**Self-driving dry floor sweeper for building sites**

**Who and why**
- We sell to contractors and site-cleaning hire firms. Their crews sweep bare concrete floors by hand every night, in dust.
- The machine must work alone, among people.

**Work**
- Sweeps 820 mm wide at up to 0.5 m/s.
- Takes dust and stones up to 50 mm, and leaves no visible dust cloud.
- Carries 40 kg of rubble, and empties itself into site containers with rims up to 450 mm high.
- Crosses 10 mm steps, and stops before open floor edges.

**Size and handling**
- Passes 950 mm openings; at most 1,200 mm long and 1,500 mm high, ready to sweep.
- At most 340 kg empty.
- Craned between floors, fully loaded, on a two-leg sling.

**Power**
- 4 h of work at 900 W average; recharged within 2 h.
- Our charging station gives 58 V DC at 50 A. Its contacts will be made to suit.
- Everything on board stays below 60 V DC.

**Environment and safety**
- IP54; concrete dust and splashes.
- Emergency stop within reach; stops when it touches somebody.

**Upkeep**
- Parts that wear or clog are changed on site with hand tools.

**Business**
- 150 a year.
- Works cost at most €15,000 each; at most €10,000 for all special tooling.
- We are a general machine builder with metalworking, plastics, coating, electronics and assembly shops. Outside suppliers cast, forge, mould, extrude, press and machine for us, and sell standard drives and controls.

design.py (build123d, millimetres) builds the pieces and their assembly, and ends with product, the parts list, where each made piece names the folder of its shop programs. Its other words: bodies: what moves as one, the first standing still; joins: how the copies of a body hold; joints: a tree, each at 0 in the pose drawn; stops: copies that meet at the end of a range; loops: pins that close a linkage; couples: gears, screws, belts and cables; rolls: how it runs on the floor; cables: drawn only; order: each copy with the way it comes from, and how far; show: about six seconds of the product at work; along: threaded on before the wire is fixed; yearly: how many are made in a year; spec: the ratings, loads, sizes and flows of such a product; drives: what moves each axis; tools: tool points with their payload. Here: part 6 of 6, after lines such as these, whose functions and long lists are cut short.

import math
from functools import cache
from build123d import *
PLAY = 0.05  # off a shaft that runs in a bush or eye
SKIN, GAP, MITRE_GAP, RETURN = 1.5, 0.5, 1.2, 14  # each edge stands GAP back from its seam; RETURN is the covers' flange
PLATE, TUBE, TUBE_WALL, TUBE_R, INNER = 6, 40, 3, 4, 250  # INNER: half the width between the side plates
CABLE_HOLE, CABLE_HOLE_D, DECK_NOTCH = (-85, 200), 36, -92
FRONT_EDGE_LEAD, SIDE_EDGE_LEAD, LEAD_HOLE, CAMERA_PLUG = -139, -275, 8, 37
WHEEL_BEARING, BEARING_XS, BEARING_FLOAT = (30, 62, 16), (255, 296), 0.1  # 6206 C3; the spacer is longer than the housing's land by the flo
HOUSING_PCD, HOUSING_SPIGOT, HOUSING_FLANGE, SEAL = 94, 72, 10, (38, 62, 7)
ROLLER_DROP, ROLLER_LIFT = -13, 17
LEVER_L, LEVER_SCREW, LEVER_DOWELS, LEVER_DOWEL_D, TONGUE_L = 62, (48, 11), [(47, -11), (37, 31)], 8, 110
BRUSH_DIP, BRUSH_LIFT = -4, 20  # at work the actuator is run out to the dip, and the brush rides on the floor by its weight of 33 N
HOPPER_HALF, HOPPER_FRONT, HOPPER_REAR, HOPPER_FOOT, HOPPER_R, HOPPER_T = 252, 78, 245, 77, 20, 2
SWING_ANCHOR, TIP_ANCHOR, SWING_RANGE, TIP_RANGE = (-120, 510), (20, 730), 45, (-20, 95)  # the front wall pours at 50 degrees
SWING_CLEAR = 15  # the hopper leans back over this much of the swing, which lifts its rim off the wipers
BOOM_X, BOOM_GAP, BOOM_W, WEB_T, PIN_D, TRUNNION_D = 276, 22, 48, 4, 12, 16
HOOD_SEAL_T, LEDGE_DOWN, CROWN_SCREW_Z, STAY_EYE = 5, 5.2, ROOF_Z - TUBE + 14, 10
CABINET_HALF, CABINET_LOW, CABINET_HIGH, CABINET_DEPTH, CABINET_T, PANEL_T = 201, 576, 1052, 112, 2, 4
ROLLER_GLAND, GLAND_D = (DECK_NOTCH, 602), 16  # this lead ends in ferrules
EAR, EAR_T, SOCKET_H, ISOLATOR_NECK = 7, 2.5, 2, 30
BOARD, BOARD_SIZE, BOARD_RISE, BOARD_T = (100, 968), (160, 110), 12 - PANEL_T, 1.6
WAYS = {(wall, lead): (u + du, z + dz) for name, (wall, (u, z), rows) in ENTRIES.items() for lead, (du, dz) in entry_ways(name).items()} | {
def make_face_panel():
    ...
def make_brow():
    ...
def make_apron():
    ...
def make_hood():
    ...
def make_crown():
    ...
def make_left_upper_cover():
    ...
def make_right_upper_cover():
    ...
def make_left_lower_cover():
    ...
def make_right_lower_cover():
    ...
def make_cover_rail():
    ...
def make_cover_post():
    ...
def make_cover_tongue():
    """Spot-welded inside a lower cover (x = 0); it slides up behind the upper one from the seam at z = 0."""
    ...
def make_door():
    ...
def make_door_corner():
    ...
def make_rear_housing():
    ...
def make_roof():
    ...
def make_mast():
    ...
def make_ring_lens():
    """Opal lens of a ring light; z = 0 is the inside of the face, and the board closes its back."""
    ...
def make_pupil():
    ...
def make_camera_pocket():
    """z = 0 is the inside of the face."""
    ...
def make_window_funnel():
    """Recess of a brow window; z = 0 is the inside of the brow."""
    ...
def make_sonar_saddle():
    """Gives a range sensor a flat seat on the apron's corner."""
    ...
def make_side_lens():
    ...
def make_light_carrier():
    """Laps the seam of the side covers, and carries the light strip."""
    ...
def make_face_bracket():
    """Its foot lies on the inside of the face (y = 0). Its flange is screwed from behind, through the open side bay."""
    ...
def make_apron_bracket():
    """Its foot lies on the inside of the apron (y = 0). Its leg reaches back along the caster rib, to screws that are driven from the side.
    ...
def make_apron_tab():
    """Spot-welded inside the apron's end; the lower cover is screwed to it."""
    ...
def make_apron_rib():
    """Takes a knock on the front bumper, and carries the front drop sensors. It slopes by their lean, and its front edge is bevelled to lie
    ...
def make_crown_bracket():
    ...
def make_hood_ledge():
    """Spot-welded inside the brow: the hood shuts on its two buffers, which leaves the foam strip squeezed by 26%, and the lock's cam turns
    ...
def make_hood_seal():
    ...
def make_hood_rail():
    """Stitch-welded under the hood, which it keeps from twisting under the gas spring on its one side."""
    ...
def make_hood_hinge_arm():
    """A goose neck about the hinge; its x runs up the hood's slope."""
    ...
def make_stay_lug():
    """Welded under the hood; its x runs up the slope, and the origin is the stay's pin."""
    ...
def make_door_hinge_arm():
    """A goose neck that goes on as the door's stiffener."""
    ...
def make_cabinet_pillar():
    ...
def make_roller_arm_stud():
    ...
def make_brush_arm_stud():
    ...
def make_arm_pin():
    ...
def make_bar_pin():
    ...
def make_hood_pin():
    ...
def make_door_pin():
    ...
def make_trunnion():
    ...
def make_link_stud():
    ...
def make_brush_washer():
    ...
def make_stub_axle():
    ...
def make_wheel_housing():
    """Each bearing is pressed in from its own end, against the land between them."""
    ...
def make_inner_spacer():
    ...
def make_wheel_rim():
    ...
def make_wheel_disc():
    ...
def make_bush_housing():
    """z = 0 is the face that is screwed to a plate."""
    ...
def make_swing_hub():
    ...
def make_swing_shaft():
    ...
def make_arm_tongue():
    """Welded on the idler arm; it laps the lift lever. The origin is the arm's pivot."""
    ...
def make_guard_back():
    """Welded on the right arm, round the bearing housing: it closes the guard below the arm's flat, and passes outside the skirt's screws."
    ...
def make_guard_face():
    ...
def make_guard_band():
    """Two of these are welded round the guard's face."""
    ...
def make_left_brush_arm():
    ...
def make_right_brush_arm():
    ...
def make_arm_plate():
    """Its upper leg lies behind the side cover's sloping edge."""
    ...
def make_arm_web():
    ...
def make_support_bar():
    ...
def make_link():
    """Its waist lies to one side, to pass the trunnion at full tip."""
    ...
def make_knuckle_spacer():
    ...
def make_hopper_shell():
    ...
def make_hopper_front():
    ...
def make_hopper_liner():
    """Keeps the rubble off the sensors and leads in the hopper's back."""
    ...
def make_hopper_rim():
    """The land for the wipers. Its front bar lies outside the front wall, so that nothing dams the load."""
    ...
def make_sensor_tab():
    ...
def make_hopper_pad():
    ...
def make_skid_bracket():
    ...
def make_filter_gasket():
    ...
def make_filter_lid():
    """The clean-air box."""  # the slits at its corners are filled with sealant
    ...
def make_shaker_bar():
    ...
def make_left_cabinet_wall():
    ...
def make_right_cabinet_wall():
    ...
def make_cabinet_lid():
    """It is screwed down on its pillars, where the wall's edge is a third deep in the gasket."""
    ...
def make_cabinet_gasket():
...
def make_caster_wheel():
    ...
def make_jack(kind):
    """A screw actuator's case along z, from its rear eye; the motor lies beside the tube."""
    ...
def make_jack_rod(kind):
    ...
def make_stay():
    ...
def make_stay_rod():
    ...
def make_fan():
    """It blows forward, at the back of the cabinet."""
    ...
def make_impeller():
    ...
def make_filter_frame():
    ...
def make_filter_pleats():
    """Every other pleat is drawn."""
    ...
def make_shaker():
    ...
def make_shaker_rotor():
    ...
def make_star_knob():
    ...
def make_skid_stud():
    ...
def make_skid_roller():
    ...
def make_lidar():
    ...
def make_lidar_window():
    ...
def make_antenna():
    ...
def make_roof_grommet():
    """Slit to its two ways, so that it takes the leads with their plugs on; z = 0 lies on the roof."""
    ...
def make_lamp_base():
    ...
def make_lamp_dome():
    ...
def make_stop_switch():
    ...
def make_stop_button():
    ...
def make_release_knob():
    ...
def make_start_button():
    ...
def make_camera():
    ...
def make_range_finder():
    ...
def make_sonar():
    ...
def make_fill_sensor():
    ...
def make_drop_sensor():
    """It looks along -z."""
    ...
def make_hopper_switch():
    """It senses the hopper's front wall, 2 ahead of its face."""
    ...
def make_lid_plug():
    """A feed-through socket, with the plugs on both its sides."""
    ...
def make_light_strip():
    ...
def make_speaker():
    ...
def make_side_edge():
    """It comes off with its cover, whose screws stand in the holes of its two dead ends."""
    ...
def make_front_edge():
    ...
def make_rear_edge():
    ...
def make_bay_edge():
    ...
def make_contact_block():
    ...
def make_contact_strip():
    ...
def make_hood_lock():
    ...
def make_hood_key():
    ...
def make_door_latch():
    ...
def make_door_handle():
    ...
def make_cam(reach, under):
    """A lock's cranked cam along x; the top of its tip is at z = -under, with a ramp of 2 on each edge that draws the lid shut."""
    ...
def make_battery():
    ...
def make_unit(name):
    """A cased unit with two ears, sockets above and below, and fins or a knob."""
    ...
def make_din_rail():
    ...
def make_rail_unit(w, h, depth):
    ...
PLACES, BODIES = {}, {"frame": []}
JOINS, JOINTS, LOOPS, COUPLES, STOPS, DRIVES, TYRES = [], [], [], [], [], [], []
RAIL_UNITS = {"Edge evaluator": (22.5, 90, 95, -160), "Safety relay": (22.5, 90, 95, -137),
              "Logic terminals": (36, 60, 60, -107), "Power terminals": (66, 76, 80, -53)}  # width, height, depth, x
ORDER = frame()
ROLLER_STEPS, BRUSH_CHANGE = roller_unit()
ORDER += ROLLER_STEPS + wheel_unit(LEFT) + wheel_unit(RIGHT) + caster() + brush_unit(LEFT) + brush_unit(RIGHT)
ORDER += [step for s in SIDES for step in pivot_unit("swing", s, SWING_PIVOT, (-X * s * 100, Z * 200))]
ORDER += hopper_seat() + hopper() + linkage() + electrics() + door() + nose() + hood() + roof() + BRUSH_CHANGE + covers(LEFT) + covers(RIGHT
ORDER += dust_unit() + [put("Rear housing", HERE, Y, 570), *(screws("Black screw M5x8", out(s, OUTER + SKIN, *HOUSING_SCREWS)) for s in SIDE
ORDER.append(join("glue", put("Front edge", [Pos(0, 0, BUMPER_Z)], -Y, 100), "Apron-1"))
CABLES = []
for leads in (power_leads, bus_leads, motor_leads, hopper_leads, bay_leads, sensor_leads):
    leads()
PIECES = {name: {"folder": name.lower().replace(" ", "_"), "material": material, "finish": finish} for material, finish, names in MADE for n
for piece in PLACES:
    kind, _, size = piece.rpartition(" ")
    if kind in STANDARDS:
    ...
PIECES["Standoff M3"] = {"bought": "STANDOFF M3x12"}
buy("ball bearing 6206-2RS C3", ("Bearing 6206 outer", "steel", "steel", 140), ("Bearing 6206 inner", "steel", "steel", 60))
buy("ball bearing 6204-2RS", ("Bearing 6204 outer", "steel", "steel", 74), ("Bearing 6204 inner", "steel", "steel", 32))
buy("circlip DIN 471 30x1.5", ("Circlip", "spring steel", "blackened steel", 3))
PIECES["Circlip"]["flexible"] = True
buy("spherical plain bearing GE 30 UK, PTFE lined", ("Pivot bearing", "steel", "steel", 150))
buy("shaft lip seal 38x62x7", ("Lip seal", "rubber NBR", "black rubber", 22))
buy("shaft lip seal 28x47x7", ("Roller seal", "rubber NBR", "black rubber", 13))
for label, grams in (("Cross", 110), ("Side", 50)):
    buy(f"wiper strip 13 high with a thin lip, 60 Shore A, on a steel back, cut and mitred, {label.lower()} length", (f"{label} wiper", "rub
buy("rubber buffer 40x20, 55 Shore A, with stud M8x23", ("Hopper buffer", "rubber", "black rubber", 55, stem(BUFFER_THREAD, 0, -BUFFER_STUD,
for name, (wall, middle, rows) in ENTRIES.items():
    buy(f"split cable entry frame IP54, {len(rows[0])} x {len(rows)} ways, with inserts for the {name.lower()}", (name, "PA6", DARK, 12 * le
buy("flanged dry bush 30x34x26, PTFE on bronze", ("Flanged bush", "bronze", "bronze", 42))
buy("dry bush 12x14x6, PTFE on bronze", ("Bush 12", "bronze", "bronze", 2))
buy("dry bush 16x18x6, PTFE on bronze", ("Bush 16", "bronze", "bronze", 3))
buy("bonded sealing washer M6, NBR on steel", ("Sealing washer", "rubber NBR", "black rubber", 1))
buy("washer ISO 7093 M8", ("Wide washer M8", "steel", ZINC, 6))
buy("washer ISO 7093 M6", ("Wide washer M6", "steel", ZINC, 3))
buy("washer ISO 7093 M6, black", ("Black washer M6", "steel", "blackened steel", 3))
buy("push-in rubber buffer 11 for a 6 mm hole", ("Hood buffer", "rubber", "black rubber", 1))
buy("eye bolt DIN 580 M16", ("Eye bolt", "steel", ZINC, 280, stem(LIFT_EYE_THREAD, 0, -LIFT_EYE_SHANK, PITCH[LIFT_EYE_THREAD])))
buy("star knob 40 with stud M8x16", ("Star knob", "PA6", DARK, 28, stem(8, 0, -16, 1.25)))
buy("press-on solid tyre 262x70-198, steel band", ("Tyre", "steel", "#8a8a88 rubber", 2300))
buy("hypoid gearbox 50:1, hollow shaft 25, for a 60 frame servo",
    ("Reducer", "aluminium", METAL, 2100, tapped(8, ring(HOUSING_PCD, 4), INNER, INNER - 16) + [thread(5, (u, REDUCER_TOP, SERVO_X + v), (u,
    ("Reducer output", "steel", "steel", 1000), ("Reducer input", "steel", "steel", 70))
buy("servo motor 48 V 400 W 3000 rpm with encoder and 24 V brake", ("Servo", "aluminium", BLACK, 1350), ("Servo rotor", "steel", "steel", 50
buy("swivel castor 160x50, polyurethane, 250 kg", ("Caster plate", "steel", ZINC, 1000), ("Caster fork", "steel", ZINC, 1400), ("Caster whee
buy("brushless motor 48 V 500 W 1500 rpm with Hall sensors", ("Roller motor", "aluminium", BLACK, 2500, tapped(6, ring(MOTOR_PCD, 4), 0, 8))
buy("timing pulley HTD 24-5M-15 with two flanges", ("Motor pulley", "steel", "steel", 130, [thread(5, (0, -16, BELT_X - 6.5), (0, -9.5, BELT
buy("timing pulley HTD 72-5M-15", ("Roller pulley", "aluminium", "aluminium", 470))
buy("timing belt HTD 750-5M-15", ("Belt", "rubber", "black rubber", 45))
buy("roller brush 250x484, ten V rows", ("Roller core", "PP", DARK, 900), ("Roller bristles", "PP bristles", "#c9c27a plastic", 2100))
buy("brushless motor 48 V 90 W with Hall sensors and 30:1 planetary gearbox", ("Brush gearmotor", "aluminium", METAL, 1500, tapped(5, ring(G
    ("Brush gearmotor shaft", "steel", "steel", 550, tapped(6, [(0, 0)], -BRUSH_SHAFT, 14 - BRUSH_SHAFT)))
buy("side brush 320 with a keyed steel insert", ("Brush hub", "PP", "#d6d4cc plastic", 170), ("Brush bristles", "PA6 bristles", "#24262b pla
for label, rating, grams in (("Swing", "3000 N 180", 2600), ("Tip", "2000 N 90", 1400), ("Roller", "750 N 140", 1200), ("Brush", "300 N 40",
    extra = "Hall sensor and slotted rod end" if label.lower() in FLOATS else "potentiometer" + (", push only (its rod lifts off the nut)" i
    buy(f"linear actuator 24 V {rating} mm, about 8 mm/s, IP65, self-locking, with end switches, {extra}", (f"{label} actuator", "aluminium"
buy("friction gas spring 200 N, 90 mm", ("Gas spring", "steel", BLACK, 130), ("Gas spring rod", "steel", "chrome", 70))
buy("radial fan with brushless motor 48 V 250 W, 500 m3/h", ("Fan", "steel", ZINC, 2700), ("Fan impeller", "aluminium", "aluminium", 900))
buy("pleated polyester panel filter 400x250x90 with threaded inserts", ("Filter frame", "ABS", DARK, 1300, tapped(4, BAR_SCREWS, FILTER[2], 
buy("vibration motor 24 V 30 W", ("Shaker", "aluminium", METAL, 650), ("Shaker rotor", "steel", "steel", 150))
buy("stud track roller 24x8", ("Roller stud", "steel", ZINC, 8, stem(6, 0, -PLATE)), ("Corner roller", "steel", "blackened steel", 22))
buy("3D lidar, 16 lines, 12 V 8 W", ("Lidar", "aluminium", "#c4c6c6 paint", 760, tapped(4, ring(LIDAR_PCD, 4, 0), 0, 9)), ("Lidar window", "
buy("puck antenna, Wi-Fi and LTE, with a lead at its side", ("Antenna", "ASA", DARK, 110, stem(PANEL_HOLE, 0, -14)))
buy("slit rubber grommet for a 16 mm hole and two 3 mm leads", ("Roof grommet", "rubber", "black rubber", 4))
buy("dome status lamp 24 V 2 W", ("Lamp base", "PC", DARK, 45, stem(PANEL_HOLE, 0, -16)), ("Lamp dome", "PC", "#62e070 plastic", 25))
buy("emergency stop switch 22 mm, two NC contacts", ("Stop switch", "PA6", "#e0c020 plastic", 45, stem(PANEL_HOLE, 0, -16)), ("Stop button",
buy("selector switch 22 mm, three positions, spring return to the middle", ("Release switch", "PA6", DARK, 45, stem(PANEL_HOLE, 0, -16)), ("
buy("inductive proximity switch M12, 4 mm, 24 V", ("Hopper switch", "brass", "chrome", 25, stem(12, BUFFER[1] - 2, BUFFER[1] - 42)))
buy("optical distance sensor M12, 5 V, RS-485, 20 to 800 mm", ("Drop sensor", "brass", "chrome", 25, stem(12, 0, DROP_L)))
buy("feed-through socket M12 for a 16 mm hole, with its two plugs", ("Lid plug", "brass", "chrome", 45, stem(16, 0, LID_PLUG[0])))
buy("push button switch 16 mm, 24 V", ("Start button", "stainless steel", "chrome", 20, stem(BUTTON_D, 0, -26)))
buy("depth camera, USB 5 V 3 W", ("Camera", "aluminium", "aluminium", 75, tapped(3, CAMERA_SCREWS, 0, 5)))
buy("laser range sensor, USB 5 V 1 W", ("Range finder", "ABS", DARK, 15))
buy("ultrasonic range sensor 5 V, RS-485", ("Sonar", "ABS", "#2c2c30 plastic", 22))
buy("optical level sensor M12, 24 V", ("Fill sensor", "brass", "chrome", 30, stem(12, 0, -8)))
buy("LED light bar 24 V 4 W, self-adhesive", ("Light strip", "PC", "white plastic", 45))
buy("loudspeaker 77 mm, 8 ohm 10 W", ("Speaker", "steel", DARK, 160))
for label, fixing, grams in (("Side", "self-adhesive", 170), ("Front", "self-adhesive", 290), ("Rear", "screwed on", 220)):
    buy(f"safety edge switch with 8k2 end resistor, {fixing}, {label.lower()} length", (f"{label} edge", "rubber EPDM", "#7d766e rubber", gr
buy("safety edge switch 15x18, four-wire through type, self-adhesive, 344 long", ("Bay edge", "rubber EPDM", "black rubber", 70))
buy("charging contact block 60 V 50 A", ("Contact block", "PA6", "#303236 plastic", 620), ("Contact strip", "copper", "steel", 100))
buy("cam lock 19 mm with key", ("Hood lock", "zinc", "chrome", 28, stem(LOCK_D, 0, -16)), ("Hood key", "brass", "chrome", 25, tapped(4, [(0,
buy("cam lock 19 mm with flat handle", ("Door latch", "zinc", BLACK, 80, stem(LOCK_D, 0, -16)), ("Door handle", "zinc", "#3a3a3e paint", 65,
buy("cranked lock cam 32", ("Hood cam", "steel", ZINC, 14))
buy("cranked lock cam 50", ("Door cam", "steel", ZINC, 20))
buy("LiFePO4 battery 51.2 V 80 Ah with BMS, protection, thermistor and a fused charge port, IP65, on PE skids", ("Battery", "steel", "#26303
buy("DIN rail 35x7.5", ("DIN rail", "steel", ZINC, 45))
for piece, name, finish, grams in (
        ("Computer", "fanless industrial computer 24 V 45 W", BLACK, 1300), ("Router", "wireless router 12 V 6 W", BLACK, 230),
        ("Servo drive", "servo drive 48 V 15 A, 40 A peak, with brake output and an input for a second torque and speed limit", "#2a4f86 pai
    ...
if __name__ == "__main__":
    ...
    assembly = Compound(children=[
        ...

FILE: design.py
        *[place * plain_pin(LEVER_DOWEL_D, 16) for place in PLACES["Dowel 8x16"]],  # Dowel 8x16
        PLACES["Arm tongue"][0] * make_arm_tongue(),  # Arm tongue-1
        PLACES["Button screw M10x14"][0] * screw("ISO7380", 10, 14),  # Button screw M10x14-1
        PLACES["Roller arm stud"][0] * make_roller_arm_stud(),  # Roller arm stud-1
        PLACES["Belt"][0] * make_belt(),  # Belt-1
        PLACES["Roller actuator"][0] * make_jack("roller"),  # Roller actuator-1
        PLACES["Roller actuator rod"][0] * make_jack_rod("roller"),  # Roller actuator rod-1
        PLACES["Guard face"][0] * make_guard_face(),  # Guard face-1
        PLACES["Guard back"][0] * make_guard_back(),  # Guard back-1
        *[place * make_guard_band() for place in PLACES["Guard band"]],  # Guard band
        *[place * clip(12) for place in PLACES["Clip 9"]],  # Clip 9
        *[place * make_wheel_housing() for place in PLACES["Wheel housing"]],  # Wheel housing
        *[place * make_stub_axle() for place in PLACES["Stub axle"]],  # Stub axle
        *[place * bearing_ring(*WHEEL_BEARING, False) for place in PLACES["Bearing 6206 outer"]],  # Bearing 6206 outer
        *[place * bearing_ring(*WHEEL_BEARING, True) for place in PLACES["Bearing 6206 inner"]],  # Bearing 6206 inner
        *[place * make_inner_spacer() for place in PLACES["Inner spacer"]],  # Inner spacer
        *[place * make_circlip() for place in PLACES["Circlip"]],  # Circlip
        *[place * washer(*SEAL) for place in PLACES["Lip seal"]],  # Lip seal
        *[place * key(25, 0, 70) for place in PLACES["Key 8x70"]],  # Key 8x70
        *[place * make_reducer_output() for place in PLACES["Reducer output"]],  # Reducer output
        *[place * make_reducer_input() for place in PLACES["Reducer input"]],  # Reducer input
        *[place * make_servo() for place in PLACES["Servo"]],  # Servo
        *[place * make_servo_rotor() for place in PLACES["Servo rotor"]],  # Servo rotor
        *[place * make_reducer() for place in PLACES["Reducer"]],  # Reducer
        *[place * key(14, *SERVO_KEY) for place in PLACES["Key 5x12"]],  # Key 5x12
        *[place * screw("ISO4762", 5, 16) for place in PLACES["Cap screw M5x16"]],  # Cap screw M5x16
        *[place * make_wheel_rim() for place in PLACES["Wheel rim"]],  # Wheel rim
        *[place * make_wheel_disc() for place in PLACES["Wheel disc"]],  # Wheel disc
        *[place * make_tyre() for place in PLACES["Tyre"]],  # Tyre
        *[place * make_grommet(CABLE_HOLE_D, PLATE, 30) for place in PLACES["Grommet 36"]],  # Grommet 36
        *[place * screw("ISO4762", 8, 30) for place in PLACES["Cap screw M8x30"]],  # Cap screw M8x30
        *[place * screw("ISO7380", 6, 16) for place in PLACES["Black screw M6x16"]],  # Black screw M6x16
        PLACES["Caster wheel"][0] * make_caster_wheel(),  # Caster wheel-1
        PLACES["Caster plate"][0] * make_caster_plate(),  # Caster plate-1
        PLACES["Caster fork"][0] * make_caster_fork(),  # Caster fork-1
        *[place * screw("ISO4017", 10, 16) for place in PLACES["Hex bolt M10x16"]],  # Hex bolt M10x16
        PLACES["Left brush arm"][0] * make_left_brush_arm(),  # Left brush arm-1
        *[place * make_brush_arm_stud() for place in PLACES["Brush arm stud"]],  # Brush arm stud
        *[place * make_gearmotor() for place in PLACES["Brush gearmotor"]],  # Brush gearmotor
        *[place * make_gearmotor_shaft() for place in PLACES["Brush gearmotor shaft"]],  # Brush gearmotor shaft
        *[place * make_bush_housing() for place in PLACES["Bush housing"]],  # Bush housing
        *[place * make_flanged_bush() for place in PLACES["Flanged bush"]],  # Flanged bush
        *[place * screw("ISO7380", 5, 16) for place in PLACES["Button screw M5x16"]],  # Button screw M5x16
        *[place * key(15, 0, 16) for place in PLACES["Key 5x16"]],  # Key 5x16
        *[place * make_brush_hub() for place in PLACES["Brush hub"]],  # Brush hub
        *[place * make_brush_bristles() for place in PLACES["Brush bristles"]],  # Brush bristles
        *[place * make_brush_washer() for place in PLACES["Brush washer"]],  # Brush washer
        *[place * screw("ISO7380", 6, 16) for place in PLACES["Button screw M6x16"]],  # Button screw M6x16
        *[place * make_jack("brush") for place in PLACES["Brush actuator"]],  # Brush actuator
        *[place * make_jack_rod("brush") for place in PLACES["Brush actuator rod"]],  # Brush actuator rod
        *[place * clip(8) for place in PLACES["Clip 6"]],  # Clip 6
        PLACES["Right brush arm"][0] * make_right_brush_arm(),  # Right brush arm-1
        *[place * make_wiper(0) for place in PLACES["Cross wiper"]],  # Cross wiper
        *[place * make_wiper(1) for place in PLACES["Side wiper"]],  # Side wiper
        *[place * make_hopper_buffer() for place in PLACES["Hopper buffer"]],  # Hopper buffer
        *[place * make_bay_edge() for place in PLACES["Bay edge"]],  # Bay edge
        *[place * screw("ISO7380", 4, 8) for place in PLACES["Button screw M4x8"]],  # Button screw M4x8
        PLACES["Hopper switch"][0] * make_hopper_switch(),  # Hopper switch-1
        *[place * panel_nut(12) for place in PLACES["Panel nut M12"]],  # Panel nut M12
        PLACES["Hopper shell"][0] * make_hopper_shell(),  # Hopper shell-1
        PLACES["Hopper liner"][0] * make_hopper_liner(),  # Hopper liner-1
        PLACES["Hopper front"][0] * make_hopper_front(),  # Hopper front-1
        PLACES["Hopper rim"][0] * make_hopper_rim(),  # Hopper rim-1
        *[place * make_sensor_tab() for place in PLACES["Sensor tab"]],  # Sensor tab
        *[place * make_hopper_pad() for place in PLACES["Hopper pad"]],  # Hopper pad
        *[place * make_trunnion() for place in PLACES["Trunnion"]],  # Trunnion
        *[place * make_link_stud() for place in PLACES["Link stud"]],  # Link stud
        *[place * make_skid_bracket() for place in PLACES["Skid bracket"]],  # Skid bracket
        *[place * screw("ISO7380", 4, 12) for place in PLACES["Button screw M4x12"]],  # Button screw M4x12
        *[place * make_skid_stud() for place in PLACES["Roller stud"]],  # Roller stud
        *[place * make_skid_roller() for place in PLACES["Corner roller"]],  # Corner roller
        *[place * make_drop_sensor() for place in PLACES["Drop sensor"]],  # Drop sensor
        *[place * make_sonar() for place in PLACES["Sonar"]],  # Sonar
        *[place * tapping_screw(6.5) for place in PLACES["Tapping screw 2.9x6.5"]],  # Tapping screw 2.9x6.5
        PLACES["Contact block"][0] * make_contact_block(),  # Contact block-1
        *[place * make_contact_strip() for place in PLACES["Contact strip"]],  # Contact strip
        *[place * make_grommet(20, HOPPER_T, 17) for place in PLACES["Grommet 20"]],  # Grommet 20
        PLACES["Grommet 12"][0] * make_grommet(12, HOPPER_T, 9),  # Grommet 12-1
        PLACES["Rear edge"][0] * make_rear_edge(),  # Rear edge-1
        PLACES["Swing shaft"][0] * make_swing_shaft(),  # Swing shaft-1
        *[place * make_arm_plate() for place in PLACES["Arm plate"]],  # Arm plate
        *[place * make_arm_web() for place in PLACES["Arm web"]],  # Arm web
        *[place * washer(TRUNNION_D, TRUNNION_D + 2, PLATE) for place in PLACES["Bush 16"]],  # Bush 16
        *[place * make_swing_hub() for place in PLACES["Swing hub"]],  # Swing hub
        *[place * make_link() for place in PLACES["Link"]],  # Link
        *[place * washer(PIN_D, PIN_D + 2, PLATE) for place in PLACES["Bush 12"]],  # Bush 12
        *[place * washer(6.4, 18, 1.6) for place in PLACES["Wide washer M6"]],  # Wide washer M6
        *[place * screw("ISO7380", 6, 8) for place in PLACES["Button screw M6x8"]],  # Button screw M6x8
        *[place * key(30, 0, 36) for place in PLACES["Key 8x36"]],  # Key 8x36
        *[place * washer(8.4, 24, 2) for place in PLACES["Wide washer M8"]],  # Wide washer M8
        *[place * screw("ISO7380", 8, 12) for place in PLACES["Button screw M8x12"]],  # Button screw M8x12
        *[place * make_jack("tip") for place in PLACES["Tip actuator"]],  # Tip actuator
        *[place * make_jack_rod("tip") for place in PLACES["Tip actuator rod"]],  # Tip actuator rod
        *[place * make_arm_pin() for place in PLACES["Arm pin"]],  # Arm pin
        *[place * make_knuckle_spacer() for place in PLACES["Knuckle spacer"]],  # Knuckle spacer
        *[place * make_support_bar() for place in PLACES["Support bar"]],  # Support bar
        *[place * make_bar_pin() for place in PLACES["Bar pin"]],  # Bar pin
        *[place * make_jack("swing") for place in PLACES["Swing actuator"]],  # Swing actuator
        *[place * make_jack_rod("swing") for place in PLACES["Swing actuator rod"]],  # Swing actuator rod
        PLACES["Electrical panel"][0] * make_electrical_panel(),  # Electrical panel-1
        PLACES["DIN rail"][0] * make_din_rail(),  # DIN rail-1
        PLACES["Left cabinet wall"][0] * make_left_cabinet_wall(),  # Left cabinet wall-1
        PLACES["Right cabinet wall"][0] * make_right_cabinet_wall(),  # Right cabinet wall-1
        *[place * make_cabinet_pillar() for place in PLACES["Cabinet pillar"]],  # Cabinet pillar
        *[place * washer(3, 4.2, PANEL_T + BOARD_RISE) for place in PLACES["Standoff M3"]],  # Standoff M3
        PLACES["Controller board"][0] * make_controller_board(),  # Controller board-1
        *[place * screw("ISO4762", 3, 6) for place in PLACES["Cap screw M3x6"]],  # Cap screw M3x6
        *[place * screw("ISO7380", 4, 6) for place in PLACES["Button screw M4x6"]],  # Button screw M4x6
        PLACES["Edge evaluator"][0] * make_rail_unit(*RAIL_UNITS["Edge evaluator"][:3]),  # Edge evaluator-1
        PLACES["Safety relay"][0] * make_rail_unit(*RAIL_UNITS["Safety relay"][:3]),  # Safety relay-1
        PLACES["Logic terminals"][0] * make_rail_unit(*RAIL_UNITS["Logic terminals"][:3]),  # Logic terminals-1
        PLACES["Power terminals"][0] * make_rail_unit(*RAIL_UNITS["Power terminals"][:3]),  # Power terminals-1
        PLACES["Computer"][0] * make_unit("Computer"),  # Computer-1
        PLACES["Router"][0] * make_unit("Router"),  # Router-1
        *[place * make_unit("Servo drive") for place in PLACES["Servo drive"]],  # Servo drive
        *[place * make_unit("Brush drive") for place in PLACES["Brush drive"]],  # Brush drive
        *[place * make_unit("Power drive") for place in PLACES["Power drive"]],  # Power drive
        PLACES["Actuator converter"][0] * make_unit("Actuator converter"),  # Actuator converter-1
        PLACES["Logic converter"][0] * make_unit("Logic converter"),  # Logic converter-1
        PLACES["Isolator"][0] * make_unit("Isolator"),  # Isolator-1
        PLACES["Fuse holder"][0] * make_unit("Fuse holder"),  # Fuse holder-1
        *[place * make_unit("Contactor") for place in PLACES["Contactor"]],  # Contactor
        PLACES["Inertial unit"][0] * make_unit("Inertial unit"),  # Inertial unit-1
        PLACES["Roof entry"][0] * make_entry("Roof entry"),  # Roof entry-1
        PLACES["Filter entry"][0] * make_entry("Filter entry"),  # Filter entry-1
        *[place * screw("ISO7380", 5, 20) for place in PLACES["Button screw M5x20"]],  # Button screw M5x20
        PLACES["Gland M16"][0] * cable_gland(GLAND_D),  # Gland M16-1
        PLACES["Gland nut M16"][0] * gland_nut(GLAND_D),  # Gland nut M16-1
        PLACES["Left low entry"][0] * make_entry("Left low entry"),  # Left low entry-1
        PLACES["Left drive entry"][0] * make_entry("Left drive entry"),  # Left drive entry-1
        PLACES["Left top entry"][0] * make_entry("Left top entry"),  # Left top entry-1
        PLACES["Right low entry"][0] * make_entry("Right low entry"),  # Right low entry-1
        PLACES["Right drive entry"][0] * make_entry("Right drive entry"),  # Right drive entry-1
        PLACES["Right top entry"][0] * make_entry("Right top entry"),  # Right top entry-1
        PLACES["Cabinet lid"][0] * make_cabinet_lid(),  # Cabinet lid-1
        PLACES["Cabinet gasket"][0] * make_cabinet_gasket(),  # Cabinet gasket-1
        PLACES["Grommet 34"][0] * make_grommet(ISOLATOR_NECK + 4, CABINET_T, ISOLATOR_NECK - 0.6),  # Grommet 34-1
        *[place * washer(6, 10.5, 1.5) for place in PLACES["Sealing washer"]],  # Sealing washer
        PLACES["Battery"][0] * make_battery(),  # Battery-1
        PLACES["Door"][0] * make_door(),  # Door-1
        PLACES["Door corner"][0] * make_door_corner(),  # Door corner-1
        *[place * make_door_hinge_arm() for place in PLACES["Door hinge arm"]],  # Door hinge arm
        PLACES["Door latch"][0] * make_door_latch(),  # Door latch-1
        PLACES["Door handle"][0] * make_door_handle(),  # Door handle-1
        *[place * panel_nut(19) for place in PLACES["Panel nut M19"]],  # Panel nut M19
        PLACES["Door cam"][0] * make_cam(50, SKIN + 3 + GAP),  # Door cam-1
        *[place * plain_pin(5, 10) for place in PLACES["Dowel 5x10"]],  # Dowel 5x10
        *[place * make_door_pin() for place in PLACES["Door pin"]],  # Door pin
        PLACES["Apron"][0] * make_apron(),  # Apron-1
        *[place * make_apron_bracket() for place in PLACES["Apron bracket"]],  # Apron bracket
        PLACES["Apron rib"][0] * make_apron_rib(),  # Apron rib-1
        *[place * make_grommet(LEAD_HOLE, SKIN, 5) for place in PLACES["Grommet 8"]],  # Grommet 8
        *[place * make_apron_tab() for place in PLACES["Apron tab"]],  # Apron tab
        *[place * clinch_nut(6) for place in PLACES["Clinch nut M6"]],  # Clinch nut M6
        *[place * make_sonar_saddle() for place in PLACES["Sonar saddle"]],  # Sonar saddle
        *[place * tapping_screw(9.5) for place in PLACES["Tapping screw 2.9x9.5"]],  # Tapping screw 2.9x9.5
        PLACES["Face panel"][0] * make_face_panel(),  # Face panel-1
        *[place * make_face_bracket() for place in PLACES["Face bracket"]],  # Face bracket
        *[place * make_ring_lens() for place in PLACES["Ring lens"]],  # Ring lens
        *[place * make_pupil() for place in PLACES["Pupil"]],  # Pupil
        *[place * make_ring_board() for place in PLACES["Ring board"]],  # Ring board
        *[place * screw("ISO4762", 3, 8) for place in PLACES["Cap screw M3x8"]],  # Cap screw M3x8
        PLACES["Camera pocket"][0] * make_camera_pocket(),  # Camera pocket-1
        PLACES["Camera"][0] * make_camera(),  # Camera-1
        PLACES["Brow"][0] * make_brow(),  # Brow-1
        PLACES["Hood ledge"][0] * make_hood_ledge(),  # Hood ledge-1
        PLACES["Hood seal"][0] * make_hood_seal(),  # Hood seal-1
        *[place * make_hood_buffer() for place in PLACES["Hood buffer"]],  # Hood buffer
        PLACES["Start button"][0] * make_start_button(),  # Start button-1
        *[place * panel_nut(16) for place in PLACES["Panel nut M16"]],  # Panel nut M16
        *[place * make_window_funnel() for place in PLACES["Window funnel"]],  # Window funnel
        *[place * make_range_finder() for place in PLACES["Range finder"]],  # Range finder
        *[place * screw("ISO7380", 6, 12) for place in PLACES["Button screw M6x12"]],  # Button screw M6x12
        PLACES["Hood"][0] * make_hood(),  # Hood-1
        PLACES["Hood rail"][0] * make_hood_rail(),  # Hood rail-1
        *[place * make_hood_hinge_arm() for place in PLACES["Hood hinge arm"]],  # Hood hinge arm
        PLACES["Stay lug"][0] * make_stay_lug(),  # Stay lug-1
        PLACES["Hood lock"][0] * make_hood_lock(),  # Hood lock-1
        PLACES["Hood key"][0] * make_hood_key(),  # Hood key-1
        PLACES["Hood cam"][0] * make_cam(32, LEDGE_DOWN + 2 + PLAY),  # Hood cam-1
        *[place * make_hood_pin() for place in PLACES["Hood pin"]],  # Hood pin
        PLACES["Gas spring"][0] * make_stay(),  # Gas spring-1
        PLACES["Gas spring rod"][0] * make_stay_rod(),  # Gas spring rod-1
        PLACES["Crown"][0] * make_crown(),  # Crown-1
        *[place * make_crown_bracket() for place in PLACES["Crown bracket"]],  # Crown bracket
        *[place * screw("ISO4762", 4, 8) for place in PLACES["Cap screw M4x8"]],  # Cap screw M4x8
        PLACES["Mast"][0] * make_mast(),  # Mast-1
        PLACES["Lidar"][0] * make_lidar(),  # Lidar-1
        PLACES["Lidar window"][0] * make_lidar_window(),  # Lidar window-1
        *[place * screw("ISO4762", 4, 16) for place in PLACES["Cap screw M4x16"]],  # Cap screw M4x16
        PLACES["Roof"][0] * make_roof(),  # Roof-1
        PLACES["Lamp base"][0] * make_lamp_base(),  # Lamp base-1
        PLACES["Lamp dome"][0] * make_lamp_dome(),  # Lamp dome-1
        *[place * panel_nut(22) for place in PLACES["Panel nut M22"]],  # Panel nut M22
        PLACES["Stop switch"][0] * make_stop_switch(),  # Stop switch-1
        PLACES["Stop button"][0] * make_stop_button(),  # Stop button-1
        PLACES["Release switch"][0] * make_stop_switch(),  # Release switch-1
        PLACES["Release knob"][0] * make_release_knob(),  # Release knob-1
        *[place * make_antenna() for place in PLACES["Antenna"]],  # Antenna
        PLACES["Roof grommet"][0] * make_roof_grommet(),  # Roof grommet-1
        *[place * make_eye_bolt() for place in PLACES["Eye bolt"]],  # Eye bolt
        PLACES["Left upper cover"][0] * make_left_upper_cover(),  # Left upper cover-1
        PLACES["Left lower cover"][0] * make_left_lower_cover(),  # Left lower cover-1
        *[place * make_light_carrier() for place in PLACES["Light carrier"]],  # Light carrier
        *[place * make_cover_rail() for place in PLACES["Cover rail"]],  # Cover rail
        *[place * make_cover_post() for place in PLACES["Cover post"]],  # Cover post
        *[place * make_side_lens() for place in PLACES["Side lens"]],  # Side lens
        *[place * make_light_strip() for place in PLACES["Light strip"]],  # Light strip
        *[place * make_cover_tongue() for place in PLACES["Cover tongue"]],  # Cover tongue
        *[place * make_side_edge() for place in PLACES["Side edge"]],  # Side edge
        *[place * washer(6.4, 18, 1.6) for place in PLACES["Black washer M6"]],  # Black washer M6
        *[place * screw("ISO7380", 6, 12) for place in PLACES["Black screw M6x12"]],  # Black screw M6x12
        *[place * screw("ISO7380", 6, 10) for place in PLACES["Black screw M6x10"]],  # Black screw M6x10
        PLACES["Right upper cover"][0] * make_right_upper_cover(),  # Right upper cover-1
        PLACES["Right lower cover"][0] * make_right_lower_cover(),  # Right lower cover-1
        PLACES["Speaker"][0] * make_speaker(),  # Speaker-1
        PLACES["Filter frame"][0] * make_filter_frame(),  # Filter frame-1
        PLACES["Shaker"][0] * make_shaker(),  # Shaker-1
        PLACES["Shaker rotor"][0] * make_shaker_rotor(),  # Shaker rotor-1
        PLACES["Fan"][0] * make_fan(),  # Fan-1
        PLACES["Fan impeller"][0] * make_impeller(),  # Fan impeller-1
        PLACES["Filter pleats"][0] * make_filter_pleats(),  # Filter pleats-1
        *[place * make_filter_gasket() for place in PLACES["Filter gasket"]],  # Filter gasket
        PLACES["Shaker bar"][0] * make_shaker_bar(),  # Shaker bar-1
        *[place * screw("ISO7380", 4, 14) for place in PLACES["Button screw M4x14"]],  # Button screw M4x14
        PLACES["Filter lid"][0] * make_filter_lid(),  # Filter lid-1
        *[place * screw("ISO7380", 5, 8) for place in PLACES["Button screw M5x8"]],  # Button screw M5x8
        PLACES["Lid plug"][0] * make_lid_plug(),  # Lid plug-1
        PLACES["Fill sensor"][0] * make_fill_sensor(),  # Fill sensor-1
        *[place * make_star_knob() for place in PLACES["Star knob"]],  # Star knob
        PLACES["Rear housing"][0] * make_rear_housing(),  # Rear housing-1
        *[place * screw("ISO7380", 5, 8) for place in PLACES["Black screw M5x8"]],  # Black screw M5x8
        PLACES["Front edge"][0] * make_front_edge(),  # Front edge-1
    ])

product = {
    "name": "Autonomous floor sweeping robot",
    "yearly": 150,

    "pieces": PIECES,
    "bodies": BODIES,
    "joins": JOINS,
    "joints": JOINTS,
    "stops": STOPS,
    "loops": LOOPS,
    "couples": COUPLES,
    "drives": DRIVES,
    "rolls": {"along": [0, -1, 0], "wheels": TYRES},
    "tools": [{"on": "Hopper shell-1", "at": [0, 150, 250], "payload_kg": 40}],
    # Rails; all are under 60 V, and the frame carries no current
    #   51.2 V, 80 A: battery > isolator > fuse > two contactors in series > power terminals (single cores of 10 mm2), and from there a fused pair of its own to each drive:
    #     20 A to each servo drive and to the roller's, 10 A to the fan's (4 mm2); 5 A to each brush drive (1.5 mm2)
    #   24 V, 20 A, for the bridges: actuator converter, fed behind the contactors, soft-starting > controller board (6 mm cable, 4 x 2.5 mm2)
    #   24 V, 5 A: logic converter, fed ahead of the contactors > logic terminals > computer, safety relay, edge evaluator, release switch, and the controller board (which makes its own 5 V and 3.3 V)
    #   12 V, 3 A: logic converter > logic terminals > router, and by way of the computer the lidar and the inertial unit
    #   charging, 58 V, 50 A: contact strips > two cores of 10 mm2 > the battery's fused charge port, which its BMS opens on sensing the charger, with a flat pack too
    # Motors, each with its driver and its cable
    #   2 wheel servos, 10 A, 30 A peak: a servo drive each (40 A peak); 9 mm cable, 1.5 mm2 for the phases, with the 24 V brake's pair; 4 mm for the encoder
    #   roller motor, 13 A, 26 A peak, and fan, 6 A: a power drive each (30 A peak); 10 mm cable of 2.5 mm2 and 6 mm of 0.75 mm2, with the Hall sensors' cores
    #   2 side brush motors, 2.5 A: a brush drive each (5 A); 6 mm cable with the Hall sensors' cores
    #   2 swing, 2 tip, 2 brush and 1 roller actuator, and the shaker, 24 V, up to 3.6 A: a bridge each on the controller board; 5 or 4 mm cable with the potentiometer's or Hall sensor's cores
    #   fan and shaker are plugged at the filter lid; under it the shaker has a coiled lead
    # Sensors and lamps
    #   lidar (6 mm), depth camera (4 mm), 2 range finders, speaker (3 mm) and router with its 2 antennas: the computer
    #   10 ultrasonic and 8 drop sensors in three chains (4 and 3 mm), on the apron, the frame and the hopper: the controller board's RS-485
    #   level sensor, hopper switch, start button and the safety relay's signal contact (3 mm): its inputs, whose plug feeds them 24 V
    #   2 ring lights (in series), 2 light strips and the status lamp (3 mm): its lamp outputs
    #   CAN (blue, 3 mm): computer, inertial unit, six drives, controller board, battery
    # Stop
    #   stop button (4 mm), and the 6 safety edges (3 mm) by way of their evaluator > safety relay > both contactors' coils: drives and bridges go dead and the brakes close
    #   each bay edge is in series with the side edge of its side, so they take four channels
    #   lidar, sonars and drop sensors slow and stop it before that: from 0.5 m/s in 85, and the front drop sensors see the floor at least 136 ahead of the caster's contact
    #   with the hopper up, the two bay sonars and the rear track sensors look behind it. The open hopper switch, wired through the logic terminals to both servo drives,
    #     holds them to 0.05 m/s and 9 N m, so that the hopper's bare corner pushes with 140 N at the most
    #   the hopper shuts only while the bay sonars see nothing but its wall. The swing actuators only push: it closes on the bay edges by its weight, with 110 to 180 N, and can be lifted off again by hand
    #   release switch (5 mm), held left: bridges the evaluator, not the stop button, so that it can creep back or open the hopper, but not shut it; held right: feeds both brakes, so that it can be pushed
    #   the BMS ends work at 5% and keeps that for the logic converter
    "cables": CABLES,
    "order": ORDER,
    "show": [
        {"move": {"roll": 700, "left brush": 1080, "right brush": 1080, "roller": 1440, "fan": 2880}, "seconds": 2.5, "steady": True},
        {"move": {"left brush lift": BRUSH_LIFT, "right brush lift": BRUSH_LIFT, "roller lift": ROLLER_LIFT, "shaker": 1440}, "seconds": 0.8},
        {"move": {"hopper swing": SWING_CLEAR, "hopper tip": TIP_RANGE[0]}, "seconds": 0.6},
        {"move": {"hopper swing": SWING_RANGE}, "seconds": 0.8},
        {"move": {"hopper tip": TIP_RANGE[1]}, "seconds": 1.2},
        {"move": {"hopper tip": TIP_RANGE[0]}, "seconds": 0.8},
        {"move": {"hopper swing": SWING_CLEAR}, "seconds": 0.6},
        {"move": {"hopper swing": 0, "hopper tip": 0}, "seconds": 0.5},
    ],
    "spec": {"size": [None, 820, None], "grams": 340000, "volts": 51.2, "watts": 900, "run_hours": 4, "ip": 54},
}
